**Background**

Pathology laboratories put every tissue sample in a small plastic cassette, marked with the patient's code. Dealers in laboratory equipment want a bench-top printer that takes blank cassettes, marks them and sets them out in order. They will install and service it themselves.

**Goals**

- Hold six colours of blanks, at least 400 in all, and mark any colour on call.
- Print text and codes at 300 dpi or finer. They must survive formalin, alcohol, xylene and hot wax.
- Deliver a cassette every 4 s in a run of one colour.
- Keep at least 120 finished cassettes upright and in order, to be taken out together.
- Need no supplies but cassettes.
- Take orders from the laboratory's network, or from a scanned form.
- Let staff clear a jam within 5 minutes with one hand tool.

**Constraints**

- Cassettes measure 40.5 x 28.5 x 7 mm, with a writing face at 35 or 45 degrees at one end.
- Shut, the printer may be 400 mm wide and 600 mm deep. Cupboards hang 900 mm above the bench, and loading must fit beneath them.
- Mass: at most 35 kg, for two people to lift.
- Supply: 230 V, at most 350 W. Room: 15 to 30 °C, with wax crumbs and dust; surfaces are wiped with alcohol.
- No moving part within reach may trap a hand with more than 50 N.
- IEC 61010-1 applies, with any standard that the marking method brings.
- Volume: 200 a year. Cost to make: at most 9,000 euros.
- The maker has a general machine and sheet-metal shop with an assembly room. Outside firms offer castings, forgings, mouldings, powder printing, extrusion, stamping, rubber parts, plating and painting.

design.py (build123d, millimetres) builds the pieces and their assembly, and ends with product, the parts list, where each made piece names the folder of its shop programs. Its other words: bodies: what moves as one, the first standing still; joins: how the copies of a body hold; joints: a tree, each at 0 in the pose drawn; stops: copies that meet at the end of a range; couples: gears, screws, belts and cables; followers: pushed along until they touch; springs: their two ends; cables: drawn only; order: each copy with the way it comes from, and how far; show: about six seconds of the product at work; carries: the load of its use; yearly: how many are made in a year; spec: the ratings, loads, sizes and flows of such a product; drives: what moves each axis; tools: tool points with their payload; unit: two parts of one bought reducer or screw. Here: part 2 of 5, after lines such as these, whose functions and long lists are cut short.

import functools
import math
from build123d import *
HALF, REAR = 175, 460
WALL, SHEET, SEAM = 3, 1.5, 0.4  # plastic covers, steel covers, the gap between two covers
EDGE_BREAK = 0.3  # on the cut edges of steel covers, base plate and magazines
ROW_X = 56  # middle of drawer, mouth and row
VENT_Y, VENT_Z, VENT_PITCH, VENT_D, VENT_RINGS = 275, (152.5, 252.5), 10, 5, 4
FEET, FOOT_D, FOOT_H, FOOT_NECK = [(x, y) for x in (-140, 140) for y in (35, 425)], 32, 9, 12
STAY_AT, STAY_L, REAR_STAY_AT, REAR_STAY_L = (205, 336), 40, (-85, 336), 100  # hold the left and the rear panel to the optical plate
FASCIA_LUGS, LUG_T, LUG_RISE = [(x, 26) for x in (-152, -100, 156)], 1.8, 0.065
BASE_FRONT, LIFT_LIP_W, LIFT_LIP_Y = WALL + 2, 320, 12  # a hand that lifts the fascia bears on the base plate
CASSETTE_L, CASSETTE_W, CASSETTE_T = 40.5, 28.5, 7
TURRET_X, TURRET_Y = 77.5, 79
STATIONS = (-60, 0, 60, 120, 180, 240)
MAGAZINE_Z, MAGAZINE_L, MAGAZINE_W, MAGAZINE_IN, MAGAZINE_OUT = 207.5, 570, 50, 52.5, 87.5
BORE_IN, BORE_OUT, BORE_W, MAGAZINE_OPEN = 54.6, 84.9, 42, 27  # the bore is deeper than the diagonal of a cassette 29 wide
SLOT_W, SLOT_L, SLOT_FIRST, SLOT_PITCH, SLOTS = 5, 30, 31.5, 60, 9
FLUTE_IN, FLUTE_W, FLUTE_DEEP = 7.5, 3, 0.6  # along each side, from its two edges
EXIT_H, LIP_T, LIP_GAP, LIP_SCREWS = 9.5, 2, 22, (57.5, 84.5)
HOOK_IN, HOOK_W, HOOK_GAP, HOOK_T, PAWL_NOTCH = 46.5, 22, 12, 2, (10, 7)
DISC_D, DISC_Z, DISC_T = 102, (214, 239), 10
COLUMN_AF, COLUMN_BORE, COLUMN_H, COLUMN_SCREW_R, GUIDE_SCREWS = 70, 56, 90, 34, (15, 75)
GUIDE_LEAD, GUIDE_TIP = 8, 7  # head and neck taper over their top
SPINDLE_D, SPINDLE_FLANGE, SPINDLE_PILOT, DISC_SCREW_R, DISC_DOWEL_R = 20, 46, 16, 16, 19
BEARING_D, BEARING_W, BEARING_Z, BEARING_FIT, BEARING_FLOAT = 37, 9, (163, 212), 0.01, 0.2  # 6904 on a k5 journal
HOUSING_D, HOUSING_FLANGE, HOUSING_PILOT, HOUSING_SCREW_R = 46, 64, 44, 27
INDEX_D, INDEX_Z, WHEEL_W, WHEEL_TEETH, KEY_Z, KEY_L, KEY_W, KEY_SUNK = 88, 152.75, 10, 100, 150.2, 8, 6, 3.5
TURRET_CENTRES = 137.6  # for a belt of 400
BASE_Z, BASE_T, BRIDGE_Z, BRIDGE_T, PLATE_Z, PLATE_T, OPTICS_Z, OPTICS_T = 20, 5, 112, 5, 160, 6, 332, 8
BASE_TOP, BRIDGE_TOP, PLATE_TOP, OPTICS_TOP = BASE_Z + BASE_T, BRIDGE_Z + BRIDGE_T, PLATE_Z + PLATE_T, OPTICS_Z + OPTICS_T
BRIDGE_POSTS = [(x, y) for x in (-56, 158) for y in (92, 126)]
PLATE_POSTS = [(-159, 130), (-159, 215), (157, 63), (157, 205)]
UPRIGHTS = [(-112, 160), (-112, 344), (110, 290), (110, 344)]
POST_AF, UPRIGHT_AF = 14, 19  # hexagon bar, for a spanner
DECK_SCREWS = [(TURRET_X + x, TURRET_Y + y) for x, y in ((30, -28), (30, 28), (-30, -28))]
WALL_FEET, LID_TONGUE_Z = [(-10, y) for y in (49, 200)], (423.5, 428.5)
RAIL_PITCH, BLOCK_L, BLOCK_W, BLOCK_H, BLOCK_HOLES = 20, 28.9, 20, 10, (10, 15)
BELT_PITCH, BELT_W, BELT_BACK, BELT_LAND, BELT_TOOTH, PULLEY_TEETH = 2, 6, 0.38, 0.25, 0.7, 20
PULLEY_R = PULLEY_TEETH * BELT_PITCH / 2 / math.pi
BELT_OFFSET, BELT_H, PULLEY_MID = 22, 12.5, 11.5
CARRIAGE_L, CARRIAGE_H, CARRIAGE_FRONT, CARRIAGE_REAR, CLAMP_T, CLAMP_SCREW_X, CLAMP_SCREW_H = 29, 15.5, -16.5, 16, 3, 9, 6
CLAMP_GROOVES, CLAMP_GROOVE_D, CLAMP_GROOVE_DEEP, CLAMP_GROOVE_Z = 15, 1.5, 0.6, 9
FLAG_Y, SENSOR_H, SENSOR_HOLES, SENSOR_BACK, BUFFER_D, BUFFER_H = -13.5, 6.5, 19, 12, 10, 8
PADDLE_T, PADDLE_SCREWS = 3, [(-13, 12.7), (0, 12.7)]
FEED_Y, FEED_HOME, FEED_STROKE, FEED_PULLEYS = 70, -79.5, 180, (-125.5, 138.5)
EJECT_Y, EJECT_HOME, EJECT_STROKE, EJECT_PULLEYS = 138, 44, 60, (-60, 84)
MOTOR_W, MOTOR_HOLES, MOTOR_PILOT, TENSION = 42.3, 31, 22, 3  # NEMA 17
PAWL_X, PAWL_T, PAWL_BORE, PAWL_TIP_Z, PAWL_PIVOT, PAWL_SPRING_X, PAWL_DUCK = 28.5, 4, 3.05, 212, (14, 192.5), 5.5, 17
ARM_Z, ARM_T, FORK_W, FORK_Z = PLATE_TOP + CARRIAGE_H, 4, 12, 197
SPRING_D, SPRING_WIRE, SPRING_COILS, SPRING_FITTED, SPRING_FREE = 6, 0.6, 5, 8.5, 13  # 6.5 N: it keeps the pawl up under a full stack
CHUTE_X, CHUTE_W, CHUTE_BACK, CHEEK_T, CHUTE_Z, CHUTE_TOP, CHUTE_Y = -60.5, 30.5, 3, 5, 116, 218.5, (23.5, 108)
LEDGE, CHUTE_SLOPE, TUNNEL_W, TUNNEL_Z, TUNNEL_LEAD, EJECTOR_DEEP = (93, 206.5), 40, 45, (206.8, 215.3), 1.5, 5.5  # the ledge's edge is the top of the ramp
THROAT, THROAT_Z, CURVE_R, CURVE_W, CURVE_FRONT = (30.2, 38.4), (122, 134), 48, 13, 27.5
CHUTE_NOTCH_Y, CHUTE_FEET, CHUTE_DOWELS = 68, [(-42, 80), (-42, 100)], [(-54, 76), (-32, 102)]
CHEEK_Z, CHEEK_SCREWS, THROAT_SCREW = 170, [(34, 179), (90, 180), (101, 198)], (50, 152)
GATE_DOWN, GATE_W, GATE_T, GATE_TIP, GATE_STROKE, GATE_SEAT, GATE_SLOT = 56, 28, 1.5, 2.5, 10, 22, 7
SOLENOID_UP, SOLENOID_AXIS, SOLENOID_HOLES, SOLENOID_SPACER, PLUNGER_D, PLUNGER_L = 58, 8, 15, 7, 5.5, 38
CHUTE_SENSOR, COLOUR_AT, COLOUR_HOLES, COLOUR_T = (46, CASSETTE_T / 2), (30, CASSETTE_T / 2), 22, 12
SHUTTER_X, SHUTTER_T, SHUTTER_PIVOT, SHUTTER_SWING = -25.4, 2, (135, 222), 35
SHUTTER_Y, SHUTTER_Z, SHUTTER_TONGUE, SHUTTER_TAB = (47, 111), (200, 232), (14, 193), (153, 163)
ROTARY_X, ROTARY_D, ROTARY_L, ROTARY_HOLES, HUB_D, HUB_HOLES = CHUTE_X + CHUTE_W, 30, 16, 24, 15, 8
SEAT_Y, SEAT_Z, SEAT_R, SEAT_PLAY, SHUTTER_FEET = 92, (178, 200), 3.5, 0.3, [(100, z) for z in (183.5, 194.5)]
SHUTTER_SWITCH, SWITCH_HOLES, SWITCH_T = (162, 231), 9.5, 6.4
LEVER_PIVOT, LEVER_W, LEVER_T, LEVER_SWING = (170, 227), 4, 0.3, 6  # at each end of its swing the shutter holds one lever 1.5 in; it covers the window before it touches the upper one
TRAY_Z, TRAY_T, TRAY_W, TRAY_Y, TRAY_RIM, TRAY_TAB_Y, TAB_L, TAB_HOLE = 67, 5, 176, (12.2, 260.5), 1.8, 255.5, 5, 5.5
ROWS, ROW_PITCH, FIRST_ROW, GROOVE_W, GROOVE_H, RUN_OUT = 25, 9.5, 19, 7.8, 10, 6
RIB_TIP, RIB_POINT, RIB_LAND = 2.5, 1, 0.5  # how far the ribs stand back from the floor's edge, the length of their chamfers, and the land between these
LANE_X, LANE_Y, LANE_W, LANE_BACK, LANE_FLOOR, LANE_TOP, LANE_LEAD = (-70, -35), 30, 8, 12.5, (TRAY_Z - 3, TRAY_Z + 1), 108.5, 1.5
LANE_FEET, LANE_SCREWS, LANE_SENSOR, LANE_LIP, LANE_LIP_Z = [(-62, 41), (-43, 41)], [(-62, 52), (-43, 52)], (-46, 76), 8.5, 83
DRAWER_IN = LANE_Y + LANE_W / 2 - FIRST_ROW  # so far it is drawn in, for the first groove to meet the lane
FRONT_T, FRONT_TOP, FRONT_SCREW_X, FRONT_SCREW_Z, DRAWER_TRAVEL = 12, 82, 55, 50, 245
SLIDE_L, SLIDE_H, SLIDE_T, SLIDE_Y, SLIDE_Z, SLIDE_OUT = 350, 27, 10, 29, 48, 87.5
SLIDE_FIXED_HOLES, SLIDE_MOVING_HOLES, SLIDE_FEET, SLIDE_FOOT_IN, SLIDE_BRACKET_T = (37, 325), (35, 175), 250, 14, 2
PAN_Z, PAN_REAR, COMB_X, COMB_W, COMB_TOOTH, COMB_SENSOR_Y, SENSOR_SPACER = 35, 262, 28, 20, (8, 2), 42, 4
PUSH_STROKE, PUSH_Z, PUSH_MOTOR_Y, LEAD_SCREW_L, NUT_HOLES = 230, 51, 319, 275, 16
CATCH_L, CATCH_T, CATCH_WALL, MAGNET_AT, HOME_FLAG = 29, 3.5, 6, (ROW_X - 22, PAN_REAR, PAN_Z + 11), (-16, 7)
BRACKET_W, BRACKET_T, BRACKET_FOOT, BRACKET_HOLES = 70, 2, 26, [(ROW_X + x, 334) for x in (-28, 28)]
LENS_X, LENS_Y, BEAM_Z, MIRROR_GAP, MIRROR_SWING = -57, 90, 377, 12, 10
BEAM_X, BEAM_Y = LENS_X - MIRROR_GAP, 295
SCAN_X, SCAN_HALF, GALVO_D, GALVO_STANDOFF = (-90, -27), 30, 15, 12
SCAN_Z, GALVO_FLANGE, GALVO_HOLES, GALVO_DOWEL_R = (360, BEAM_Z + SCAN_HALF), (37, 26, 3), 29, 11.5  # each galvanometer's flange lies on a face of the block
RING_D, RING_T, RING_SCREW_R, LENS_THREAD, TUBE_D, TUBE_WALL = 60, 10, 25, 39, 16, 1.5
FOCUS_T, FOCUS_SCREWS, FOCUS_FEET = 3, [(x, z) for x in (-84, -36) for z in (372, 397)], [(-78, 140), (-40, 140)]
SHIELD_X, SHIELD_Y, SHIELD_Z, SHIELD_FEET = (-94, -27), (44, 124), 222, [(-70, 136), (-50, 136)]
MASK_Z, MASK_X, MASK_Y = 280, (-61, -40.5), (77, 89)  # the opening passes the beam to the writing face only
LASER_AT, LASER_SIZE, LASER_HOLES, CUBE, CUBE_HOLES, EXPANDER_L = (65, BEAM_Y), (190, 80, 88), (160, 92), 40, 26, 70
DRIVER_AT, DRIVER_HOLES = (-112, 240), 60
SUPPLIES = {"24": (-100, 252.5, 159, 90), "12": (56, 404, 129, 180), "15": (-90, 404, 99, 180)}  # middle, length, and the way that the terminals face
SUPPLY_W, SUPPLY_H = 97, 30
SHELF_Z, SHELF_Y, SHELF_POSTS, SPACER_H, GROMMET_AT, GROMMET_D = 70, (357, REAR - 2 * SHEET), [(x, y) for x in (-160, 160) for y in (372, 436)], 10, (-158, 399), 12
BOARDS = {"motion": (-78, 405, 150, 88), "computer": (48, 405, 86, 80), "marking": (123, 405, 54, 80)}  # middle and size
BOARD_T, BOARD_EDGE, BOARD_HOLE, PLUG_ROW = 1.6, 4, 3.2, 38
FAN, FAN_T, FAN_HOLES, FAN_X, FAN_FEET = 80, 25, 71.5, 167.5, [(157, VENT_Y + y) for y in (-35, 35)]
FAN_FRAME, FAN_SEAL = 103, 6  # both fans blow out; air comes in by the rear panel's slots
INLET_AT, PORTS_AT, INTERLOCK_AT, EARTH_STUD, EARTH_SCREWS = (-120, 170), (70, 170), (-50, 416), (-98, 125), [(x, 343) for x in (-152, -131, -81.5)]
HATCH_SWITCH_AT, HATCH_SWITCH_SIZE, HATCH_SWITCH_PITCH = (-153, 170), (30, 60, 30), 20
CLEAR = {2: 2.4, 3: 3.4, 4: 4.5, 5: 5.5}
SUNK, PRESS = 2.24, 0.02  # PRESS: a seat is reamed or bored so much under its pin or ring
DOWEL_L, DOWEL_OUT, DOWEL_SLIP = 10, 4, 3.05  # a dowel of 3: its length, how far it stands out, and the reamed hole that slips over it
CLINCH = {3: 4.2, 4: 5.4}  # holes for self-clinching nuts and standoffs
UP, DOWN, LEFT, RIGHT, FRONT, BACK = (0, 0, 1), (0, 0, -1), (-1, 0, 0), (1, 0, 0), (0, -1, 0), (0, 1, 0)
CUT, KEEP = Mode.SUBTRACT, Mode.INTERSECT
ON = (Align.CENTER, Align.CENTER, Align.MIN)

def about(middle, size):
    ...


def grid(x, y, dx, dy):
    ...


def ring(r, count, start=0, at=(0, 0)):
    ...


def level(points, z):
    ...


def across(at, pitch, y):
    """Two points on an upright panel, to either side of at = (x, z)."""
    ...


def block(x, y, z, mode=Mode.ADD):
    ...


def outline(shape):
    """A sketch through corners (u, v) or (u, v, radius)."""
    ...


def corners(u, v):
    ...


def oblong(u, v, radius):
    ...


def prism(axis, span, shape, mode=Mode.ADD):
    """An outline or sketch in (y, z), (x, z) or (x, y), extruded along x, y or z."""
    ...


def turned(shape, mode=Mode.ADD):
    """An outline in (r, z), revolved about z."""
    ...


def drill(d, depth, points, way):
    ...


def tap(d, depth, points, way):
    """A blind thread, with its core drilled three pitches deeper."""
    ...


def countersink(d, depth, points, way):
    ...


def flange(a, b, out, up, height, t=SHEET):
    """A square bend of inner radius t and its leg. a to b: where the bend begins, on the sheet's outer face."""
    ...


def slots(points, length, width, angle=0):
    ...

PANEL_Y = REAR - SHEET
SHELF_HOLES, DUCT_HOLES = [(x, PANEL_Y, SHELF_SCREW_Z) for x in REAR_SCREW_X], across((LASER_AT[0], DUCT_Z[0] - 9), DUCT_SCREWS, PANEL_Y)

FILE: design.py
# ---- Turret. A magazine's pieces are built about the turret's axis, facing +x

def magazine_section():
    """Corners of the extrusion: two guide ribs and two outer grooves in each side, two hooks on the back; the edges of opening and hooks are broken."""
    side, bore, hook = MAGAZINE_W / 2, BORE_W / 2, HOOK_W / 2
    grooves = [(middle + u, side - deep) for middle in (MAGAZINE_IN + FLUTE_IN, MAGAZINE_OUT - FLUTE_IN)
               for u, deep in zip((-FLUTE_W / 2, FLUTE_DEEP - FLUTE_W / 2, FLUTE_W / 2 - FLUTE_DEEP, FLUTE_W / 2), (0, FLUTE_DEEP, FLUTE_DEEP, 0))]
    gap, rim, broken = HOOK_GAP / 2, MAGAZINE_OPEN / 2, EDGE_BREAK
    half = [(MAGAZINE_IN, hook - HOOK_T), (HOOK_IN + HOOK_T, hook - HOOK_T), (HOOK_IN + HOOK_T, gap + broken), (HOOK_IN + HOOK_T - broken, gap), (HOOK_IN + broken, gap), (HOOK_IN, gap + broken),
            (HOOK_IN, hook - broken), (HOOK_IN + broken, hook), (MAGAZINE_IN, hook),
            (MAGAZINE_IN, side - 1.5), (MAGAZINE_IN + 1.5, side), *grooves,
            (MAGAZINE_OUT - 0.8, side), (MAGAZINE_OUT, side - 0.8), (MAGAZINE_OUT, rim + broken), (MAGAZINE_OUT - broken, rim), (BORE_OUT + broken, rim), (BORE_OUT, rim + broken), (BORE_OUT, bore),
            (BORE_OUT - 5, bore), (BORE_OUT - 7, bore + 2), (BORE_IN + 7, bore + 2), (BORE_IN + 5, bore), (BORE_IN, bore)]
    return half + [(u, -v) for u, v in reversed(half)]


BORE_MID = (BORE_IN + BORE_OUT) / 2
LIP_HOLES = [(u, side * (MAGAZINE_W + BORE_W) / 4) for side in (1, -1) for u in LIP_SCREWS]
SLOT_CENTRES = [(BORE_MID, SLOT_FIRST + k * SLOT_PITCH) for k in range(SLOTS)]
HOOK_Z = DISC_Z[1] - MAGAZINE_Z
MAGAZINE_EXIT = oblong(about(0, BORE_W), (-6, EXIT_H), 2.5)  # passes one cassette only
PAWL_WAY = oblong(about(0, PAWL_NOTCH[0]), (-6, PAWL_NOTCH[1]), 2.5)


def make_magazine():
    with BuildPart() as part:
        prism("z", (0, MAGAZINE_L), magazine_section())
        chamfer(part.edges().group_by(Axis.Z)[-1], EDGE_BREAK)  # the mouth, where a hand loads it
        prism("y", about(0, MAGAZINE_W), slots(SLOT_CENTRES, SLOT_L, SLOT_W, 90), CUT)
        prism("x", (BORE_OUT, MAGAZINE_OUT), MAGAZINE_EXIT, CUT)
        block((HOOK_IN, MAGAZINE_IN), about(0, HOOK_W), (0, HOOK_Z), CUT)  # the hooks stand on the disc
        prism("x", (MAGAZINE_IN, BORE_IN), PAWL_WAY, CUT)
        tap(2, 5, level(LIP_HOLES, 0), UP)
    return part.part


def make_magazine_lip():
    with BuildPart() as part:
        prism("z", about(0, LIP_T), oblong((MAGAZINE_IN, MAGAZINE_OUT), (LIP_GAP / 2, MAGAZINE_W / 2 + 0.2), 1))
        drill(CLEAR[2], LIP_T, level(LIP_HOLES[:2], -LIP_T / 2), UP)
    return part.part


def cassette_outline(z=0):
    half = CASSETTE_L / 2
    return [(-half, z), (half, z), (half, z + CASSETTE_T), (-half + CASSETTE_T - 0.8, z + CASSETTE_T), (-half, z + 0.8)]


@functools.cache
def make_cassette():
    with BuildPart() as part:
        prism("x", about(0, CASSETTE_W), cassette_outline())
        chamfer(part.edges().filter_by(Axis.Y).group_by(Axis.Z)[-1], 0.4)
        with Locations((0, 3, CASSETTE_T)):
            with GridLocations(5.8, 7.5, 4, 4):
                Box(3.6, 6.3, 3, mode=CUT)  # the lid's grid
    return part.part


@functools.cache
def make_stack(count):
    half, nick = CASSETTE_W / 2, 0.45
    front = [p for k in range(count) for z in [k * CASSETTE_T] for p in ((half - 0.8, z), (half, z + nick), (half, z + CASSETTE_T - nick))] + [(half - 0.8, count * CASSETTE_T)]
    ends = [p for k in range(count) for p in cassette_outline(k * CASSETTE_T)[:1] + cassette_outline(k * CASSETTE_T)[:2:-1]]
    with BuildPart() as part:
        prism("x", about(0, CASSETTE_W), ends + [(CASSETTE_L / 2, count * CASSETTE_T), (CASSETTE_L / 2, 0)])
        prism("y", about(0, CASSETTE_L + 2), front + [(-half, count * CASSETTE_T), (-half, 0)], KEEP)
    return part.part


GUIDE_SEAT, GUIDE_HEAD = COLUMN_AF / 2 + 10, HOOK_IN + HOOK_T + 0.2
DISC_SCREWS, COLUMN_SCREWS, HOUSING_SCREWS = ring(DISC_SCREW_R, 4, 45), ring(COLUMN_SCREW_R, 3, 30), ring(HOUSING_SCREW_R, 4, 45)
DISC_UNDER, SPIGOT_H = DISC_Z[1] - DISC_T, 3
DISC_DOWEL, COLUMN_DOWEL = ring(DISC_DOWEL_R, 1, 180), ring(COLUMN_SCREW_R, 1, 90)  # the hub goes on one way only, with its stations over the index disc's notches
WHEEL_Z, HOUSING_TOP = INDEX_Z - WHEEL_W, BEARING_Z[1] + BEARING_W
SPINDLE_END, SPINDLE_RELIEF = WHEEL_Z - 6.75, about(WHEEL_Z, 2)  # the journal ends well inside the wheel, so the lock nut never meets its shoulder
KEYWAY = slots([(0, KEY_Z)], KEY_L + KEY_W, KEY_W, 90)


def make_magazine_guide():
    head, neck, back = HOOK_W / 2 - HOOK_T - 0.2, HOOK_GAP / 2 - 0.2, MAGAZINE_IN - 0.2
    holes = [(back, 0, z) for z in GUIDE_SCREWS]
    with BuildPart() as part:
        for start, half, tip, top in ((COLUMN_AF / 2, neck, GUIDE_TIP / 2, COLUMN_H - 4), (GUIDE_HEAD, head, neck, COLUMN_H)):
            prism("x", (start, back), [(-half, 0), (half, 0), (half, top - GUIDE_LEAD), (tip, top), (-tip, top), (-half, top - GUIDE_LEAD)])
        drill(CLEAR[4], back, holes, LEFT)
        drill(7.5, back - GUIDE_SEAT, holes, LEFT)
    return part.part


def make_turret_disc():  # the skirt keeps wax and dust from the upper bearing
    r, pilot, spigot, (low, top) = DISC_D / 2, SPINDLE_PILOT / 2, COLUMN_BORE / 2 - 0.03, DISC_Z
    with BuildPart() as part:
        turned([(pilot + 0.5, DISC_UNDER), (r - 4, DISC_UNDER), (r - 4, low), (r - 0.5, low), (r, low + 0.5), (r, top - 0.5), (r - 0.5, top), (spigot, top),
                (spigot, top + SPIGOT_H - 0.5), (spigot - 0.5, top + SPIGOT_H), (pilot, top + SPIGOT_H), (pilot, DISC_UNDER + 0.5)])
        drill(CLEAR[4], DISC_T + SPIGOT_H, level(DISC_SCREWS + COLUMN_SCREWS, DISC_UNDER), UP)
        drill(DOWEL_SLIP, DISC_T + SPIGOT_H, level(DISC_DOWEL, DISC_UNDER), UP)
        drill(3 - PRESS, DISC_T, level(COLUMN_DOWEL, DISC_UNDER), UP)
    return part.part


def make_turret_column():
    with BuildPart() as part:
        with BuildSketch():
            RegularPolygon(COLUMN_AF / 2, 6, major_radius=False)
            Circle(COLUMN_BORE / 2, mode=CUT)
        extrude(amount=COLUMN_H)
        chamfer(part.edges().filter_by(GeomType.CIRCLE), 0.5)
        tap(4, 12, level(ring(COLUMN_SCREW_R, 3), 0), UP)
        drill(DOWEL_SLIP, DOWEL_OUT + 2, level(ring(COLUMN_SCREW_R, 1, 60), 0), UP)
        for x, y in ring(COLUMN_AF / 2, len(STATIONS), 30):
            drill(4, 10, [(x, y, z) for z in GUIDE_SCREWS], (-x, -y, 0))
    return part.part


def make_column_cap():  # lifts off for the disc's screws
    plug, r = COLUMN_BORE / 2 - 0.2, COLUMN_AF / 2 - 1
    with BuildPart() as part:
        turned([(0, -6), (plug - 0.8, -6), (plug, -5.2), (plug, 0), (r, 0), (r, 2), (r - 2, 4), (0, 4)])
    return part.part


def make_spindle():
    r, flange_r, pilot, (a, b) = SPINDLE_D / 2, SPINDLE_FLANGE / 2, SPINDLE_PILOT / 2 - 0.02, SPINDLE_RELIEF
    journal = r + BEARING_FIT / 2
    with BuildPart() as part:
        turned([(0, SPINDLE_END), (r - 0.8, SPINDLE_END), (r, SPINDLE_END + 0.8), (r, a), (r - 0.8, a), (r - 0.8, b), (journal, b), (journal, HOUSING_TOP), (r + 2, HOUSING_TOP),
                (r + 2, HOUSING_TOP + 1), (flange_r, HOUSING_TOP + 1), (flange_r, DISC_UNDER), (pilot, DISC_UNDER), (pilot, DISC_UNDER + 5.5), (pilot - 0.5, DISC_UNDER + 6), (0, DISC_UNDER + 6)])
        prism("x", (r - KEY_SUNK, journal), KEYWAY, CUT)  # DIN 6885
        drill(4, 7, level(DISC_SCREWS, DISC_UNDER), DOWN)
        drill(3 - PRESS, 7, level(DISC_DOWEL, DISC_UNDER), DOWN)
    return part.part


def make_spindle_housing():
    seat, r, pilot, low = (BEARING_D - PRESS) / 2, HOUSING_D / 2, HOUSING_PILOT / 2, BEARING_Z[0] + BEARING_W + BEARING_FLOAT
    with BuildPart() as part:
        turned([(seat + 0.5, PLATE_Z), (pilot - 0.5, PLATE_Z), (pilot, PLATE_Z + 0.5), (pilot, PLATE_TOP), (HOUSING_FLANGE / 2, PLATE_TOP), (HOUSING_FLANGE / 2, PLATE_TOP + 6),
                (r, PLATE_TOP + 6), (r, HOUSING_TOP - 0.5), (r - 0.5, HOUSING_TOP), (seat + 0.5, HOUSING_TOP), (seat, HOUSING_TOP - 0.5), (seat, BEARING_Z[1]),
                (seat - 2, BEARING_Z[1]), (seat - 2, low), (seat, low), (seat, PLATE_Z + 0.5)])
        drill(CLEAR[4], 6, level(HOUSING_SCREWS, PLATE_TOP), UP)
    return part.part


def spacer(length):
    with BuildPart() as part:
        Cylinder(SPINDLE_D / 2 + 2, length, align=ON)
        drill(SPINDLE_D + 0.2, length, [(0, 0, 0)], UP)
    return part.part


def make_spindle_spacer():
    return spacer(BEARING_Z[0] - INDEX_Z - SHEET)


def make_bearing_spacer():  # the lock nut clamps both inner rings through it, and none of its force through the balls
    return spacer(BEARING_Z[1] - BEARING_Z[0] - BEARING_W)


def keyed_bore(length, play):
    drill(SPINDLE_D + play, length, [(0, 0, 0)], UP)
    block((0, SPINDLE_D / 2 + 2.8), about(0, KEY_W + play), (0, length), CUT)


def make_index_disc():  # a notch for each station, and a wide one for home
    with BuildPart() as part:
        Cylinder(INDEX_D / 2, SHEET, align=ON)
        keyed_bore(SHEET, 0.2)
        for angle in STATIONS:
            prism("z", (0, SHEET), slots(ring(INDEX_D / 2 + 2, 1, angle), 18, 2 if angle else 6, angle), CUT)
    return part.part



def post(flats, length):
    with BuildPart() as part:
        with BuildSketch():
            RegularPolygon(flats / 2, 6, major_radius=False)
        extrude(amount=length)
        tap(5, 13, [(0, 0, 0)], UP)
        tap(5, 13, [(0, 0, length)], DOWN)
    return part.part


def make_bridge_post():
    return post(POST_AF, BRIDGE_Z - BASE_TOP)


def make_plate_post():
    return post(POST_AF, PLATE_Z - BASE_TOP)


def make_upright():
    return post(UPRIGHT_AF, OPTICS_Z - BASE_TOP)


def on_turret(points):
    return [(TURRET_X + x, TURRET_Y + y) for x, y in points]


def sensor_holes(place):
    return [tuple((place * Pos(SENSOR_BACK, y)).position)[:2] for y in about(0, SENSOR_HOLES)]


def rail_length(stroke):
    return int(stroke + BLOCK_L)


def rail_holes(middle, y, stroke):
    count = (rail_length(stroke) - 8) // RAIL_PITCH + 1
    return [(middle + RAIL_PITCH * (k - (count - 1) / 2), y) for k in range(count)]


def buffers(middle, y, stroke):
    return grid(middle, y, stroke + BLOCK_L + BUFFER_D, 0)


def motor_holes(x, y):
    return grid(x, y, MOTOR_HOLES, MOTOR_HOLES)


def motor_slots(x, y, t, angle):
    """The motor slides in these to tension its belt."""
    prism("z", (0, t), slots(motor_holes(x, y), CLEAR[3] + TENSION, CLEAR[3], angle), CUT)
    prism("z", (0, t), slots([(x, y)], MOTOR_PILOT + 0.4 + TENSION, MOTOR_PILOT + 0.4, angle), CUT)


def corner_holes(x, y, w, h):
    return grid(x, y, w - 2 * BOARD_EDGE, h - 2 * BOARD_EDGE)


def supply_holes(length):
    return grid(0, 0, length - 42, SUPPLY_W - 20)


def on_base(place, points):
    return [tuple((place * Pos(*p)).position)[:2] for p in points]


FEED_RAIL, EJECT_RAIL = (FEED_HOME + FEED_STROKE / 2, FEED_Y, FEED_STROKE), (EJECT_HOME - EJECT_STROKE / 2, EJECT_Y, EJECT_STROKE)
FEED_MOTOR, FEED_IDLER = [(x, FEED_Y + BELT_OFFSET) for x in FEED_PULLEYS]
EJECT_MOTOR, EJECT_IDLER = [(x, EJECT_Y + BELT_OFFSET) for x in EJECT_PULLEYS]
TURRET_MOTOR = (TURRET_X, TURRET_Y + TURRET_CENTRES)
PUSH_BLOCK_Y, PUSH_RAIL = PAN_REAR + CATCH_L / 2, (0, 0, PUSH_STROKE)
AT_PUSH_RAIL = Pos(ROW_X, PUSH_BLOCK_Y + DRAWER_IN - PUSH_STROKE / 2, BASE_TOP) * Rot(Z=90)
PUSH_RAIL_HOLES, PUSH_BUFFERS = on_base(AT_PUSH_RAIL, rail_holes(*PUSH_RAIL)), on_base(AT_PUSH_RAIL, buffers(*PUSH_RAIL))
SENSORS = {"feed": Pos(FEED_HOME - 21, FEED_Y + FLAG_Y, BRIDGE_TOP) * Rot(Z=180),
           "push": Pos(ROW_X + HOME_FLAG[0], PAN_REAR + CATCH_L + DRAWER_IN - 3, BASE_TOP) * Rot(Z=180),
           "eject": Pos(EJECT_HOME + 21, EJECT_Y + FLAG_Y, PLATE_TOP),
           "turret": Pos(TURRET_X + INDEX_D / 2 - 6.5, TURRET_Y, PLATE_Z) * Rot(X=180),
           "drawer": Pos(ROW_X + COMB_X + 2, COMB_SENSOR_Y, BASE_TOP + SENSOR_SPACER)}
ALL_POSTS = BRIDGE_POSTS + PLATE_POSTS + UPRIGHTS
AT_SUPPLY = {name: Pos(x, y, BASE_TOP) * Rot(Z=turn) for name, (x, y, _, turn) in SUPPLIES.items()}
SUPPLY_HOLES = [p for name, place in AT_SUPPLY.items() for p in on_base(place, supply_holes(SUPPLIES[name][2]))]
SLIDE_MID = SLIDE_Y + sum(SLIDE_FIXED_HOLES) / 2
SLIDE_FOOT_HOLES = grid(ROW_X, SLIDE_MID, 2 * (SLIDE_OUT - SLIDE_FOOT_IN), SLIDE_FEET)
HATCH_SWITCH_HOLES = grid(*HATCH_SWITCH_AT, HATCH_SWITCH_PITCH, 0)
LASER_SCREWS, CUBE_SCREWS, DRIVER_SCREWS = grid(*LASER_AT, *LASER_HOLES), grid(BEAM_X, BEAM_Y, CUBE_HOLES, 0), grid(*DRIVER_AT, 0, DRIVER_HOLES)
BOARD_HOLES = [p for board in BOARDS.values() for p in corner_holes(*board)]


def make_base_plate():
    half = HALF - 4
    with BuildPart() as part:
        prism("z", (0, BASE_T), [(-half, BASE_FRONT, 8), (half, BASE_FRONT, 8), (half, REAR - 5, 3), (-half, REAR - 5, 3)])
        countersink(5, BASE_T, level(ALL_POSTS, 0), UP)
        countersink(4, BASE_T, level(SLIDE_FOOT_HOLES + LANE_FEET, 0), UP)
        countersink(3, BASE_T, level(SUPPLY_HOLES + FAN_FEET, 0), UP)
        drill(8, BASE_T, level(FEET, 0), UP)
        drill(4, BASE_T, level(SHELF_POSTS + EARTH_SCREWS + PUSH_BUFFERS + BRACKET_HOLES, 0), UP)
        drill(3, BASE_T, level(PUSH_RAIL_HOLES + sensor_holes(SENSORS["push"]) + sensor_holes(SENSORS["drawer"]) + FASCIA_LUGS, 0), UP)
    return part.part


def make_bridge():
    with BuildPart() as part:
        prism("z", (0, BRIDGE_T), [(-150, 41, 3), (-92, 41, 3), (-92, 60, 3), (140, 60, 3), (140, 76, 3), (169, 76, 3), (169, 136, 3), (-150, 136, 3)])
        motor_slots(*FEED_MOTOR, BRIDGE_T, 0)
        countersink(5, BRIDGE_T, level(BRIDGE_POSTS, BRIDGE_T), DOWN)
        drill(3, BRIDGE_T, level(rail_holes(*FEED_RAIL) + sensor_holes(SENSORS["feed"]), 0), UP)
        drill(4, BRIDGE_T, level(buffers(*FEED_RAIL), 0), UP)
        drill(5, BRIDGE_T, level([FEED_IDLER], 0), UP)
    return part.part


def make_deck_plate():
    left, right = CHUTE_X - CHEEK_T - 4, CHUTE_X + CHUTE_W + CHUTE_BACK + 3.5  # the left front is open, for a hand from the hatch
    with BuildPart() as part:
        prism("z", (0, PLATE_T), [(-168, 118, 3), (left, 118, 10), (left, CHUTE_NOTCH_Y, 2), (right, CHUTE_NOTCH_Y, 2), (right, 40, 3), (146, 40, 3), (146, 54, 3),
                                  (169, 54, 3), (169, 71, 3), (150, 71, 3), (150, 131, 3), (169, 131, 3), (169, 216, 3), (136, 216, 3), (136, 244, 3), (-168, 244, 3)])
        drill(HOUSING_PILOT + 0.3, PLATE_T, [(TURRET_X, TURRET_Y, 0)], UP)
        drill(UPRIGHT_AF + 7, PLATE_T, level(UPRIGHTS[:1], 0), UP)
        motor_slots(*EJECT_MOTOR, PLATE_T, 0)
        motor_slots(*TURRET_MOTOR, PLATE_T, 90)
        countersink(5, PLATE_T, level(PLATE_POSTS, PLATE_T), DOWN)
        drill(CLEAR[4], PLATE_T, level(CHUTE_FEET, 0), UP)
        drill(3 - PRESS, PLATE_T, level(CHUTE_DOWELS, 0), UP)
        drill(3, PLATE_T, level(rail_holes(*EJECT_RAIL) + sensor_holes(SENSORS["eject"]) + sensor_holes(SENSORS["turret"]) + DECK_SCREWS + WALL_FEET, 0), UP)
        drill(4, PLATE_T, level(buffers(*EJECT_RAIL) + on_turret(HOUSING_SCREWS) + HATCH_SWITCH_HOLES, 0), UP)
        drill(5, PLATE_T, level([EJECT_IDLER], 0), UP)
    return part.part


def make_optical_plate():
    front, left, rear = LENS_Y + SCAN_HALF + 2 * FOCUS_T, SHEET + STAY_L - HALF, PANEL_Y - SHEET - REAR_STAY_L
    with BuildPart() as part:
        prism("z", (0, OPTICS_T), [(left, front, 4), (SCAN_X[1], front, 4), (SCAN_X[1], 238, 10), (160, 238, 4), (160, rear, 4), (left, rear, 4)])
        prism("z", (0, OPTICS_T), oblong((5, 90), about(BEAM_Y, 56), 10), CUT)  # saves weight
        countersink(5, OPTICS_T, level(UPRIGHTS, OPTICS_T), DOWN)
        drill(4, OPTICS_T, level(FOCUS_FEET + LASER_SCREWS, 0), UP)
        drill(3, OPTICS_T, level(SHIELD_FEET, 0), UP)
        drill(CLEAR[4], OPTICS_T, level(DRIVER_SCREWS, 0), UP)
        countersink(4, OPTICS_T, level(CUBE_SCREWS, 0), UP)  # the cones centre the fold mirror
        tap(4, 8, [(left, STAY_AT[0], STAY_AT[1] - OPTICS_Z)], RIGHT)
        tap(4, 8, [(REAR_STAY_AT[0], rear, REAR_STAY_AT[1] - OPTICS_Z)], FRONT)
    return part.part


def make_board_shelf():
    half, (front, rear), bend = HALF - 8, SHELF_Y, 2 * SHEET
    with BuildPart() as part:
        block((-half, half), (front + bend, rear - bend), (0, SHEET))
        flange((-half, front + bend, 0), (half, front + bend, 0), FRONT, UP, 10)
        flange((-130, rear - bend, SHEET), (130, rear - bend, SHEET), BACK, DOWN, 16)  # carries the rear panel
        drill(CLINCH[3], SHEET, [(x, rear, z - SHELF_Z) for x, _, z in SHELF_HOLES], FRONT)
        drill(GROMMET_D, SHEET, level([GROMMET_AT], 0), UP)
        drill(CLEAR[4], SHEET, level(SHELF_POSTS, 0), UP)
        drill(CLINCH[3], SHEET, level(BOARD_HOLES, 0), UP)
    return part.part


FAN_SCREWS = [(FAN_X, y, z) for middle in VENT_Z for y, z in grid(VENT_Y, middle, FAN_HOLES, FAN_HOLES)]


def make_fan_bracket():
    x, (front, rear), low, top = FAN_X + SHEET, about(VENT_Y, FAN_FRAME), BASE_TOP + 2 * SHEET, VENT_Z[1] + FAN_FRAME / 2
    with BuildPart() as part:
        block((FAN_X, x), (front, rear), (low, top))
        flange((x, front + 2, low), (x, rear - 2, low), DOWN, LEFT, 20)
        flange((x, front, low + 4), (x, front, top), FRONT, LEFT, 14)
        flange((x, rear, low + 4), (x, rear, top), BACK, LEFT, 14)
        drill(FAN - 6, SHEET, [(FAN_X, VENT_Y, z) for z in VENT_Z], RIGHT)
        drill(CLINCH[3], SHEET, FAN_SCREWS, RIGHT)
        drill(CLINCH[3], SHEET, level(FAN_FEET, BASE_TOP), UP)
    return part.part


def make_motion_board():
    _, _, w, h = BOARDS["motion"]
    with BuildPart() as part:
        prism("z", (0, BOARD_T), oblong(about(0, w), about(0, h), 2))
        drill(BOARD_HOLE, BOARD_T, level(corner_holes(0, 0, w, h), 0), UP)
    return part.part



BLOCK_SCREWS, SADDLE_W = grid(0, 0, *BLOCK_HOLES), BLOCK_W + 1
REBATE = (BELT_OFFSET - PULLEY_R - BELT_BACK, BELT_H - BELT_W / 2 - 0.2)
CLAMP_SCREWS = [(x, CARRIAGE_REAR, CLAMP_SCREW_H) for x in (-CLAMP_SCREW_X, CLAMP_SCREW_X)]


def make_belt_carriage():
    """A saddle on the rail's block. The belt lies in a rebate at the rear; a pin in the front leg is the sensor's flag."""
    inner, (belt, under) = SADDLE_W / 2, REBATE
    with BuildPart() as part:
        prism("x", about(0, CARRIAGE_L), [(CARRIAGE_FRONT, 2), (-inner, 2), (-inner, BLOCK_H), (inner, BLOCK_H), (inner, 2), (CARRIAGE_REAR, 2),
                                          (CARRIAGE_REAR, under), (belt, under), (belt, CARRIAGE_H), (CARRIAGE_FRONT, CARRIAGE_H)])
        drill(CLEAR[3], CARRIAGE_H - BLOCK_H, level(BLOCK_SCREWS, BLOCK_H), UP)
        drill(3, CARRIAGE_REAR - inner, CLAMP_SCREWS, FRONT)
        tap(3, 6.5, [(CARRIAGE_L / 2, y, z) for y, z in PADDLE_SCREWS], LEFT)
        for side in (-1, 1):
            drill(3 - PRESS, 9, [(side * CARRIAGE_L / 2, FLAG_Y, SENSOR_H)], (-side, 0, 0))
    return part.part


CLAMP_GROOVE_ENDS = [(BELT_PITCH * (k - CLAMP_GROOVES // 2), CARRIAGE_REAR + CLAMP_GROOVE_DEEP - CLAMP_GROOVE_D / 2, CLAMP_GROOVE_Z) for k in range(CLAMP_GROOVES)]


def make_belt_clamp():
    """Its grooves take seven teeth of each end of the belt."""
    with BuildPart() as part:
        block(about(0, CARRIAGE_L + BELT_PITCH), (CARRIAGE_REAR, CARRIAGE_REAR + CLAMP_T), (2, CARRIAGE_H))
        drill(CLAMP_GROOVE_D, CARRIAGE_H, CLAMP_GROOVE_ENDS, UP)
        with Locations(*CLAMP_GROOVE_ENDS):
            Sphere(CLAMP_GROOVE_D / 2, mode=CUT)
        drill(CLEAR[3], CLAMP_T, CLAMP_SCREWS, BACK)
    return part.part

def make_paddle():
    front, rear, foot = LANE_Y + 0.8 - FEED_Y, LANE_Y + LANE_W - 0.8 - FEED_Y, TRAY_Z + GROOVE_H + 1 - BRIDGE_TOP
    under, over, leg = LANE_TOP + 1 - BRIDGE_TOP, CHUTE_Z - 1.5 - BRIDGE_TOP, CARRIAGE_FRONT - 3
    with BuildPart() as part:
        prism("x", (0, PADDLE_T), [(front, foot, 1), (rear, foot, 1), (rear, under, 1), (leg + 8, under, 3), (leg + 8, BUFFER_H + 0.6, 1), (5, BUFFER_H + 0.6, 2),
                            (5, CARRIAGE_H + 1.5, 2), (leg, CARRIAGE_H + 1.5, 2), (leg, over, 3), (front, over, 2)])
        drill(CLEAR[3], PADDLE_T, [(0, y, z) for y, z in PADDLE_SCREWS], RIGHT)
    return part.part


ARM_SCREWS = [(EJECT_HOME - PAWL_X + x, EJECT_Y - TURRET_Y + y) for x, y in BLOCK_SCREWS]
FORK_FLOOR = ARM_Z + ARM_T
SPRING_Z = FORK_FLOOR - 2
FORK, FORK_SLOT = corners((1, 22), about(0, FORK_W)), PAWL_T + 0.3


def make_ejector_arm():
    x, y = EJECT_HOME - PAWL_X, EJECT_Y - TURRET_Y
    with BuildPart() as part:
        prism("z", (ARM_Z, FORK_FLOOR), [*FORK[:2], (FORK[1][0], y - 20, 4), (x + 11, y - 13, 2), (x + 11, y + 13, 2), (x - 11, y + 13, 2), (x - 11, y - 13, 2),
                                         (9, y - 20, 4), (9, FORK_W / 2, 3.5), FORK[3]])
        prism("z", (FORK_FLOOR, FORK_Z), FORK)
        block((0, 23), about(0, FORK_SLOT), (FORK_FLOOR, FORK_Z), CUT)
        drill(SPRING_D + 0.5, FORK_Z - SPRING_Z, [(PAWL_SPRING_X, 0, SPRING_Z)], UP)
        drill(3 - PRESS, FORK_W, [(PAWL_PIVOT[0], -FORK_W / 2, PAWL_PIVOT[1])], BACK)
        drill(CLEAR[3], ARM_T, level(ARM_SCREWS, ARM_Z), UP)
    return part.part


def make_pawl():
    """Its heel stands on the arm while it pushes; its back is the ramp on which the stack rides as it returns."""
    x, seat = PAWL_SPRING_X, SPRING_Z + SPRING_FITTED
    with BuildPart() as part:
        prism("y", about(0, PAWL_T), [(0, seat), (x - 1, seat), (x - 1, seat - 1.5), (x + 1, seat - 1.5), (x + 1, seat), (x + 3.2, seat), (10.5, FORK_FLOOR + 2.3), (16, FORK_FLOOR + 2.3),
                                      (17.5, FORK_FLOOR), (21, FORK_FLOOR), (19, FORK_Z), (15, MAGAZINE_Z - 2, 3), (1.5, PAWL_TIP_Z, 2), (0, PAWL_TIP_Z)])
        drill(PAWL_BORE, PAWL_T, [(PAWL_PIVOT[0], -PAWL_T / 2, PAWL_PIVOT[1])], BACK)
    return part.part


def make_pawl_spring():
    with BuildPart() as part:
        Cylinder(SPRING_D / 2, SPRING_FITTED, align=ON)
        drill(SPRING_D - 2 * SPRING_WIRE, SPRING_FITTED, [(0, 0, 0)], UP)
    return part.part


def ramp_z(y, above=0):
    """The ramp, or a line so far above it."""
    slope = math.radians(CHUTE_SLOPE)
    return LEDGE[1] - (LEDGE[0] - y) * math.tan(slope) + above / math.cos(slope)


def on_ramp(down, up):
    """The y and z of a point that lies so far down the ramp, and so far up from it."""
    return tuple(RAMP.from_local_coords((0, -down, up)))[1:]


RAMP = Plane((CHUTE_X + SOLENOID_SPACER + SOLENOID_AXIS, *LEDGE), x_dir=RIGHT, z_dir=(0, *ring(1, 1, 90 + CHUTE_SLOPE)[0]))
GATE_MID, ROOF_DOWN = GATE_DOWN + GATE_T / 2, GATE_DOWN + GATE_T + 0.2
CHUTE_SHIN = [(CHUTE_Y[0], CHUTE_Z), (THROAT[1] + 4, CHUTE_Z), (49.5, 138, 8), (CHUTE_NOTCH_Y - 6.5, 153, 3)]
CHUTE_OUTLINE = [*CHUTE_SHIN, (CHUTE_NOTCH_Y - 6.5, PLATE_TOP, 5.5), (CHUTE_Y[1], PLATE_TOP), (CHUTE_Y[1], CHUTE_TOP), (35, CHUTE_TOP, 3), (35, 200, 8), (CHUTE_Y[0], 170, 8)]
TUNNEL, EJECTOR_WAY = oblong(about(TURRET_Y, TUNNEL_W), TUNNEL_Z, 1.6), oblong(about(TURRET_Y, FORK_W + 8), (ARM_Z - 3, TUNNEL_Z[1] - 1), 3.5)
SHUTTER_SEAT = oblong((SEAT_Y, CHUTE_Y[1] + 8), SEAT_Z, SEAT_R)
SOLENOID_SCREWS = [on_ramp(GATE_MID, up) for up in about(SOLENOID_UP, SOLENOID_HOLES)]
COLOUR_SCREWS = [on_ramp(COLOUR_AT[0], up) for up in about(COLOUR_AT[1], COLOUR_HOLES)]


def chute_way():
    """Ledge, ramp, curve and throat. The roof begins at the gate, which bears on its end and stands on its top."""
    above, open_y = CHUTE_TOP + 8, on_ramp(GATE_DOWN - 10, CURVE_W)[0]
    with BuildSketch(mode=Mode.PRIVATE) as way:
        add(outline([(THROAT[0], CHUTE_Z - 6), (THROAT[1], CHUTE_Z - 6), (THROAT[1], ramp_z(THROAT[1]), CURVE_R), LEDGE, (CHUTE_Y[1] + 8, LEDGE[1]), (CHUTE_Y[1] + 8, above), (open_y, above),
                     (open_y, ramp_z(open_y, CURVE_W)), (CURVE_FRONT, ramp_z(CURVE_FRONT, CURVE_W), CURVE_R + 2), (CURVE_FRONT, THROAT_Z[1], 10), (THROAT[0], THROAT_Z[0])]))
        add(outline([on_ramp(GATE_DOWN - 16, 5), on_ramp(ROOF_DOWN, 5), on_ramp(ROOF_DOWN, GATE_SEAT), on_ramp(ROOF_DOWN + 24, GATE_SEAT), (CHUTE_Y[0], above), (open_y + 5, above)]))
    return way.sketch


def make_chute():
    """Tunnel and ledge keep the cassette level until all of it is in. It then tips tail first onto the ramp, and the curve stands it up."""
    back = CHUTE_W + CHUTE_BACK
    with BuildPart() as part:
        prism("x", (0, back), CHUTE_OUTLINE)
        prism("x", (0, CHUTE_W), chute_way(), CUT)
        prism("x", (CHUTE_W, back), TUNNEL, CUT)
        extrude(Plane.YZ.offset(back - TUNNEL_LEAD) * outline(TUNNEL), TUNNEL_LEAD, dir=RIGHT, taper=-45, mode=CUT)
        prism("x", (back - EJECTOR_DEEP, back), EJECTOR_WAY, CUT)
        tap(3, 8, [(0, y, z) for y, z in CHEEK_SCREWS + [THROAT_SCREW]], RIGHT)
        tap(4, 8, [(x - CHUTE_X, y, PLATE_TOP) for x, y in CHUTE_FEET], UP)
        drill(DOWEL_SLIP, 6, [(x - CHUTE_X, y, PLATE_TOP) for x, y in CHUTE_DOWELS], UP)
        prism("x", (CHUTE_W, back), SHUTTER_SEAT, CUT)
        tap(3, 8, [(CHUTE_W, y, z) for y, z in SHUTTER_FEET], LEFT)
    return part.part


def make_chute_cheek():
    """It carries both sensors, and on its ear the gate's solenoid."""
    (upper, lower), top = about(GATE_MID, 14), SOLENOID_UP + 14
    with BuildPart() as part:
        prism("x", (0, CHEEK_T), [(CHUTE_Y[0], CHEEK_Z), (CHUTE_Y[1], CHEEK_Z), (CHUTE_Y[1], CHUTE_TOP), (18, CHUTE_TOP, 4),
                                  (*on_ramp(upper, top), 4), (*on_ramp(lower, top), 4), (*on_ramp(lower, GATE_SEAT + 10), 4)])
        drill(CLEAR[3], CHEEK_T, [(0, y, z) for y, z in CHEEK_SCREWS + SOLENOID_SCREWS], RIGHT)
        drill(3, CHEEK_T, [(0, y, z) for y, z in COLOUR_SCREWS], RIGHT)
        drill(6, CHEEK_T, [(0, *on_ramp(*CHUTE_SENSOR))], RIGHT)
        drill(7, CHEEK_T, [(0, *on_ramp(*COLOUR_AT))], RIGHT)
    return part.part


def make_throat_cover():
    """One thumb screw frees it, and the curve and the throat lie open; the cheek above keeps it from turning."""
    with BuildPart() as part:
        prism("x", (0, CHEEK_T), [*CHUTE_SHIN, (CHUTE_NOTCH_Y - 6.5, CHEEK_Z - 0.3), (CHUTE_Y[0], CHEEK_Z - 0.3)])
        drill(CLEAR[3], CHEEK_T, [(0, *THROAT_SCREW)], RIGHT)
    return part.part


GATE_PIN_UP = GATE_SEAT + GATE_SLOT / 2


def make_gate_blade():
    """It stops the cassette across its whole width, so that it lies square."""
    with BuildPart() as part:
        prism("y", about(0, GATE_T), oblong(about(0, GATE_W), (GATE_TIP, GATE_SEAT + GATE_SLOT - 0.1), 1))
        drill(2 - PRESS, GATE_T, [(0, -GATE_T / 2, GATE_PIN_UP)], BACK)
    return part.part


HUB_SCREWS, ROTARY_SCREWS = grid(*SHUTTER_PIVOT, HUB_HOLES, 0), grid(*SHUTTER_PIVOT, 0, ROTARY_HOLES)


def turned_about(point, **angle):
    return Pos(*point) * Rot(**angle) * Pos(*point).inverse()


# The first switch lies over the tab of the shut shutter; the second is turned over, and lies under the tab of the open one
AT_SWITCH = [Pos(), turned_about((0, *SHUTTER_PIVOT), X=-SHUTTER_SWING) * turned_about((ROTARY_X - SWITCH_T / 2, 0, SHUTTER_PIVOT[1] + SHUTTER_T / 2), Y=180)]
SWITCH_SCREWS = grid(*SHUTTER_SWITCH, SWITCH_HOLES, 0)


def at_switch(k, y, z):
    return tuple((AT_SWITCH[k] * Pos(0, y, z)).position)[1:]


SWITCH_TAPS = [at_switch(k, *p) for k in range(2) for p in SWITCH_SCREWS]


def make_shutter():
    """Spring and weight shut it over the tunnel and the pawl's way. Its tab presses one switch when it is shut, and another when it is open."""
    (front, rear), (low, top), (y, z), (a, b), end = SHUTTER_Y, SHUTTER_Z, SHUTTER_PIVOT, about(TURRET_Y, SHUTTER_TONGUE[0]), SHUTTER_TAB[1]
    outside, fold = SHUTTER_X + SHUTTER_T, z - SHUTTER_T
    with BuildPart() as part:
        prism("x", (SHUTTER_X, outside), [(front, low, 3), (a, low, 1), (a, SHUTTER_TONGUE[1], 2), (b, SHUTTER_TONGUE[1], 2), (b, low, 1), (rear, low, 3), (rear + 10, z - 10, 3),
                                          (end, z - 10, 2), (end, fold), (y + 13, fold, 2), (y + 10, top, 3), (front, top, 3)])
        flange(*[(outside, at, fold) for at in SHUTTER_TAB], UP, LEFT, 15, SHUTTER_T)
        countersink(3, SHUTTER_T, [(outside, *p) for p in HUB_SCREWS], LEFT)
    return part.part


def make_shutter_bracket():
    """A flat plate, flush with the chute's side, so that the milled rebate alone sets the shutter's plane. The shutter's tab swings in its notch."""
    t, (y, z), (low, high), outside = CHUTE_BACK, SHUTTER_PIVOT, (SEAT_Z[0] + SEAT_PLAY, SEAT_Z[1] - SEAT_PLAY), ROTARY_X + CHUTE_BACK
    front, neck, waist, rear, edge, belly = SEAT_Y + SEAT_PLAY, CHUTE_Y[1] + 3, y + 14, SHUTTER_SWITCH[0] + 10, LEVER_PIVOT[1] - 1, ARM_Z + 10.5
    with BuildPart() as part:
        prism("x", (ROTARY_X, outside), [(front, low, SEAT_R), (neck, low, 3), (neck + 11, belly, 6), (at_switch(1, rear, edge)[0], belly, 3), (*at_switch(1, rear, edge), 2), (*at_switch(1, waist, edge), 2),
                                        (waist, edge, 2), (rear, edge, 2), (rear, z + 18, 3), (neck, z + 18, 3), (neck, high, 2), (front, high, SEAT_R)])
        drill(HUB_D + 1, t, [(ROTARY_X, y, z)], RIGHT)
        countersink(3, t, [(outside, *p) for p in ROTARY_SCREWS + SHUTTER_FEET], LEFT)
        drill(2, t, [(ROTARY_X, *p) for p in SWITCH_TAPS], RIGHT)
    return part.part


def make_lane():
    """Its floor falls toward the paddle, so that a cassette that bounces leans on it."""
    with BuildPart() as part:
        block(LANE_X, (0, LANE_W + LANE_BACK), (BASE_TOP, LANE_TOP))
        prism("y", (0, LANE_W), [*zip(LANE_X, LANE_FLOOR), (LANE_X[1], LANE_TOP), (LANE_X[0], LANE_TOP)], CUT)
        prism("x", LANE_X, [(LANE_W, LANE_TOP - LANE_LEAD), (LANE_W + LANE_LEAD, LANE_TOP), (LANE_W, LANE_TOP)], CUT)
        tap(3, 8, [(x, 0, z) for x, z in LANE_SCREWS], BACK)
        tap(4, 13, [(x, y - LANE_Y, BASE_TOP) for x, y in LANE_FEET], UP)
        drill(6, LANE_BACK, [(LANE_SENSOR[0], LANE_W, LANE_SENSOR[1])], BACK)
    return part.part


def make_lane_plate():
    """Where the paddle passes it, behind the mouth, its end is bent forward: a finger meets a round, broad face and no edge."""
    left, fold, low, top = LANE_X[0], LANE_X[1] - 2 * SHEET, LANE_SCREWS[0][1] - 7, CHUTE_Z - 0.5
    with BuildPart() as part:
        prism("y", (-SHEET, 0), [(left, low, 2), (fold, low, 2), (fold, top), (left, top, 2)])
        flange((fold, 0, LANE_LIP_Z), (fold, 0, top), RIGHT, FRONT, LANE_LIP)
        drill(CLEAR[3], SHEET, [(x, 0, z) for x, z in LANE_SCREWS], FRONT)
        drill(10, SHEET, [(LANE_SENSOR[0], 0, LANE_SENSOR[1])], FRONT)  # an empty lane returns no light to the sensor
    return part.part



PAN_HALF = SLIDE_OUT - SLIDE_T
TAB_X = PAN_HALF - SHEET / 2
PAN_SCREW_Y = [SLIDE_Y - DRAWER_IN + y for y in SLIDE_MOVING_HOLES]
ROW_Y = [FIRST_ROW + k * ROW_PITCH for k in range(ROWS)]


def make_drawer_pan():
    """A comb in its floor runs through a slot sensor, which sees a tooth only while a groove is in line with the lane."""
    bend, height, (a, b) = 2 * SHEET, TRAY_Z - TRAY_T - PAN_Z, about(TRAY_TAB_Y, TAB_L)
    front, rear, teeth = FRONT_T + bend, PAN_REAR - bend, [y + COMB_SENSOR_Y - LANE_Y - LANE_W / 2 for y in ROW_Y]
    with BuildPart() as part:
        block(about(0, 2 * (PAN_HALF - bend)), (front, rear), (0, SHEET))
        block((COMB_X, COMB_X + COMB_W), (teeth[0] - 5, rear), (0, SHEET), CUT)
        with Locations(*[(COMB_X + COMB_TOOTH[0] / 2, y) for y in teeth]):
            Box(*COMB_TOOTH, SHEET, align=ON)
        flange((-68, front, 0), (68, front, 0), FRONT, UP, height - 4)
        flange(*[(x, rear, 0) for x in about(MAGNET_AT[0] - ROW_X, 16)], BACK, UP, height - 8)  # meets the magnet
        for side in (-1, 1):
            flange((side * (PAN_HALF - bend), front, 0), (side * (PAN_HALF - bend), rear, 0), (side, 0, 0), UP, height)
            prism("x", about(side * TAB_X, SHEET), [(a, height), (b, height), (b, height + 4, 1.5), (a, height + 4, 1.5)])
            drill(CLEAR[4], SHEET, [(side * PAN_HALF, y, SLIDE_Z - PAN_Z) for y in PAN_SCREW_Y], (-side, 0, 0))
        drill(CLEAR[3], SHEET, [(x, FRONT_T, FRONT_SCREW_Z - PAN_Z) for x in (-FRONT_SCREW_X, FRONT_SCREW_X)], BACK)
    return part.part


def make_collector():
    """25 grooves, each for a row of six, keep the cassettes upright. They open at the left, between chamfered ribs."""
    (left, right), half, mouth = about(0, TRAY_W), GROOVE_W / 2, (ROW_PITCH - RIB_LAND) / 2
    tip, end, (front, rear) = left + RIB_TIP, right - TRAY_RIM, (ROW_Y[0] - half, ROW_Y[-1] + half)
    side = [(tip, mouth), (tip + RIB_POINT, half), (end - RUN_OUT, half)]
    with BuildSketch() as grooves:
        with Locations(*[(0, y) for y in ROW_Y]):
            add(outline(side + [(x, -y) for x, y in reversed(side)]))
        add(outline([(end - RUN_OUT, front), (end, front, RUN_OUT / 2), (end, rear, RUN_OUT / 2), (end - RUN_OUT, rear)]))
    with BuildPart() as part:
        block((left, right), TRAY_Y, (-TRAY_T, GROOVE_H))
        block((left, tip), TRAY_Y, (0, GROOVE_H), CUT)
        prism("z", (0, GROOVE_H), grooves.sketch, CUT)
        drill(TAB_HOLE, TRAY_T + GROOVE_H, level(grid(0, TRAY_TAB_Y, 2 * TAB_X, 0), -TRAY_T), UP)
    return part.part


def make_slide_bracket():
    t, holes = SLIDE_BRACKET_T, [SLIDE_Y + y - SLIDE_MID for y in SLIDE_FIXED_HOLES]
    with BuildPart() as part:
        block((-t, 0), (holes[0] - 8, holes[1] + 8), (2 * t, SLIDE_Z + SLIDE_H / 2 - BASE_TOP))
        flange(*[(-t, y, 2 * t) for y in about(0, SLIDE_FEET + 30)], DOWN, RIGHT, SLIDE_FOOT_IN + 11, t)
        drill(CLEAR[4], t, [(0, y, SLIDE_Z - BASE_TOP) for y in holes], LEFT)
        drill(CLINCH[4], t, level(grid(SLIDE_FOOT_IN, 0, 0, SLIDE_FEET), 0), UP)
    return part.part


CATCH_Z, CATCH_SCREWS = BASE_TOP + BLOCK_H, grid(ROW_X, PUSH_BLOCK_Y, *BLOCK_HOLES[::-1])
NUT_SCREWS = across((ROW_X, PUSH_Z), NUT_HOLES, PAN_REAR)


def make_catch_block():
    """The row pusher's carriage. It pushes the drawer out, and its magnet draws it in and lets go to a hand; the fin is the home sensor's flag."""
    (left, right), rear, fin = about(ROW_X, BLOCK_W + 4), PAN_REAR + CATCH_L, about(BASE_TOP + SENSOR_H, 2)
    flag, beside = (rear - HOME_FLAG[1], rear), ROW_X - BLOCK_W / 2 - 0.5
    with BuildPart() as part:
        block((left, right), (PAN_REAR, rear), (CATCH_Z, CATCH_Z + CATCH_T))
        prism("y", (PAN_REAR, PAN_REAR + CATCH_WALL), [(MAGNET_AT[0] - 7, CATCH_Z), (right + 2, CATCH_Z), (right + 2, PUSH_Z + 10, 4), (MAGNET_AT[0] - 7, PUSH_Z + 10, 4)])
        block((left - 2, beside), flag, (fin[0], CATCH_Z + CATCH_T))
        block((ROW_X + HOME_FLAG[0] - 7, beside), flag, fin)
        drill(8.1, 3.2, [MAGNET_AT], BACK)
        drill(10.5, CATCH_WALL, [(ROW_X, PAN_REAR, PUSH_Z)], BACK)
        drill(CLEAR[3], CATCH_WALL, NUT_SCREWS, BACK)
        countersink(3, CATCH_T, level(CATCH_SCREWS, CATCH_Z + CATCH_T), DOWN)
    return part.part


def make_pusher_bracket():
    t, (left, right) = BRACKET_T, about(ROW_X, BRACKET_W)
    front, fold = PUSH_MOTOR_Y - t, BASE_TOP + 2 * t
    with BuildPart() as part:
        prism("y", (front, PUSH_MOTOR_Y), [(left, fold), (right, fold), (right, PUSH_Z + MOTOR_W / 2, 12), (left, PUSH_Z + MOTOR_W / 2, 12)])
        flange((left, front, fold), (right, front, fold), DOWN, BACK, BRACKET_FOOT, t)
        drill(MOTOR_PILOT + 0.3, t, [(ROW_X, front, PUSH_Z)], BACK)
        drill(CLEAR[3], t, [(x, front, z) for x, z in motor_holes(ROW_X, PUSH_Z)], BACK)
        drill(CLEAR[4], t, level(BRACKET_HOLES, BASE_TOP), UP)
    return part.part



RING_SCREWS = ring(RING_SCREW_R, 3, 90)
FOCUS_Y = LENS_Y + SCAN_HALF
MIRROR_ROOM, MIRROR_ROOM_D = (LENS_X - 3, LENS_Y, BEAM_Z + 10), 36
AT_GALVO = [Pos(BEAM_X, LENS_Y, BEAM_Z), Pos(LENS_X, LENS_Y, BEAM_Z) * Rot(X=90)]
GALVO_SCREWS = grid(0, 0, GALVO_HOLES, 0)


def make_scan_block():
    """The beam comes in at the rear; the first mirror turns it to the right, the second down through the lens. A dowel clocks each galvanometer."""
    low, top = SCAN_Z
    with BuildPart() as part:
        block(SCAN_X, about(LENS_Y, 2 * SCAN_HALF), SCAN_Z)
        drill(MIRROR_ROOM_D, MIRROR_ROOM[2] - low, [MIRROR_ROOM], DOWN)
        drill(GALVO_D, top - BEAM_Z, [(BEAM_X, LENS_Y, top)], DOWN)
        drill(GALVO_D, SCAN_HALF, [(LENS_X, LENS_Y - SCAN_HALF, BEAM_Z)], BACK)
        drill(10, SCAN_HALF, [(BEAM_X, FOCUS_Y, BEAM_Z)], FRONT)
        drill(TUBE_D + 0.2, 4, [(BEAM_X, FOCUS_Y, BEAM_Z)], FRONT)
        tap(4, 8, [(x, FOCUS_Y, z) for x, z in FOCUS_SCREWS], FRONT)
        tap(3, 8, level(ring(RING_SCREW_R, 3, 90, (LENS_X, LENS_Y)), low), UP)
        with Locations(*AT_GALVO):
            tap(3, 8, level(GALVO_SCREWS, SCAN_HALF), DOWN)
            drill(3 - PRESS, DOWEL_L - 2, [(0, GALVO_DOWEL_R, SCAN_HALF)], DOWN)
    return part.part


def make_lens_ring():  # M39 x 1, the thread of small flat-field lenses
    with BuildPart() as part:
        Cylinder(RING_D / 2, RING_T, align=ON)
        drill(LENS_THREAD, RING_T, [(0, 0, 0)], UP)
        countersink(3, RING_T, level(RING_SCREWS, 0), UP)
    return part.part


def make_focus_bracket():  # holds the scan head on the beam
    t, (left, right) = FOCUS_T, (SCAN_X[0] - 2, SCAN_X[1])
    with BuildPart() as part:
        block((left, right), (0, t), (OPTICS_TOP + 2 * t, SCAN_Z[1] + 2))
        flange((left, 0, OPTICS_TOP + 2 * t), (right, 0, OPTICS_TOP + 2 * t), DOWN, BACK, 28, t)
        drill(CLEAR[4], t, [(x, 0, z) for x, z in FOCUS_SCREWS], BACK)
        drill(TUBE_D + 0.3, t, [(BEAM_X, 0, BEAM_Z)], BACK)
        drill(CLEAR[4], t, [(x, y - FOCUS_Y, OPTICS_TOP) for x, y in FOCUS_FEET], UP)
    return part.part


EXPANDER_END = BEAM_Y - CUBE / 2 - EXPANDER_L
TUBE_L = EXPANDER_END - FOCUS_Y + 7


def make_beam_tube():
    with BuildPart() as part:
        Cylinder(TUBE_D / 2, TUBE_L, align=ON)
        drill(TUBE_D - 2 * TUBE_WALL, TUBE_L, [(0, 0, 0)], UP)
    return part.part


def make_marking_shield():
    """Its floor is the field mask: wherever the mirrors point, the beam ends on it or in the chute. The left is open, to wipe the lens's cover."""
    bend, (left, right), (front, rear) = 2 * SHEET, SHIELD_X, SHIELD_Y
    top, over = OPTICS_Z - bend, MASK_Z + SHEET
    with BuildPart() as part:
        block(SHIELD_X, (front + bend, rear - bend), (MASK_Z, over))
        prism("z", (MASK_Z, over), oblong(MASK_X, MASK_Y, 2), CUT)
        flange((left, front + bend, over), (right, front + bend, over), FRONT, DOWN, over - SHIELD_Z)
        flange((left, rear - bend, MASK_Z), (right, rear - bend, MASK_Z), BACK, UP, top - MASK_Z)
        flange((SHIELD_FEET[0][0] - 7, rear - SHEET, top), (SHIELD_FEET[1][0] + 7, rear - SHEET, top), UP, BACK, 19)
        drill(CLEAR[3], SHEET, level(SHIELD_FEET, OPTICS_Z), DOWN)
    return part.part


# ---- Bought parts, to their outside sizes

ORIGIN = [(0, 0, 0)]


def hexagon(flats, span, mode=Mode.ADD):
    prism("z", span, ring(flats / math.sqrt(3), 6), mode)
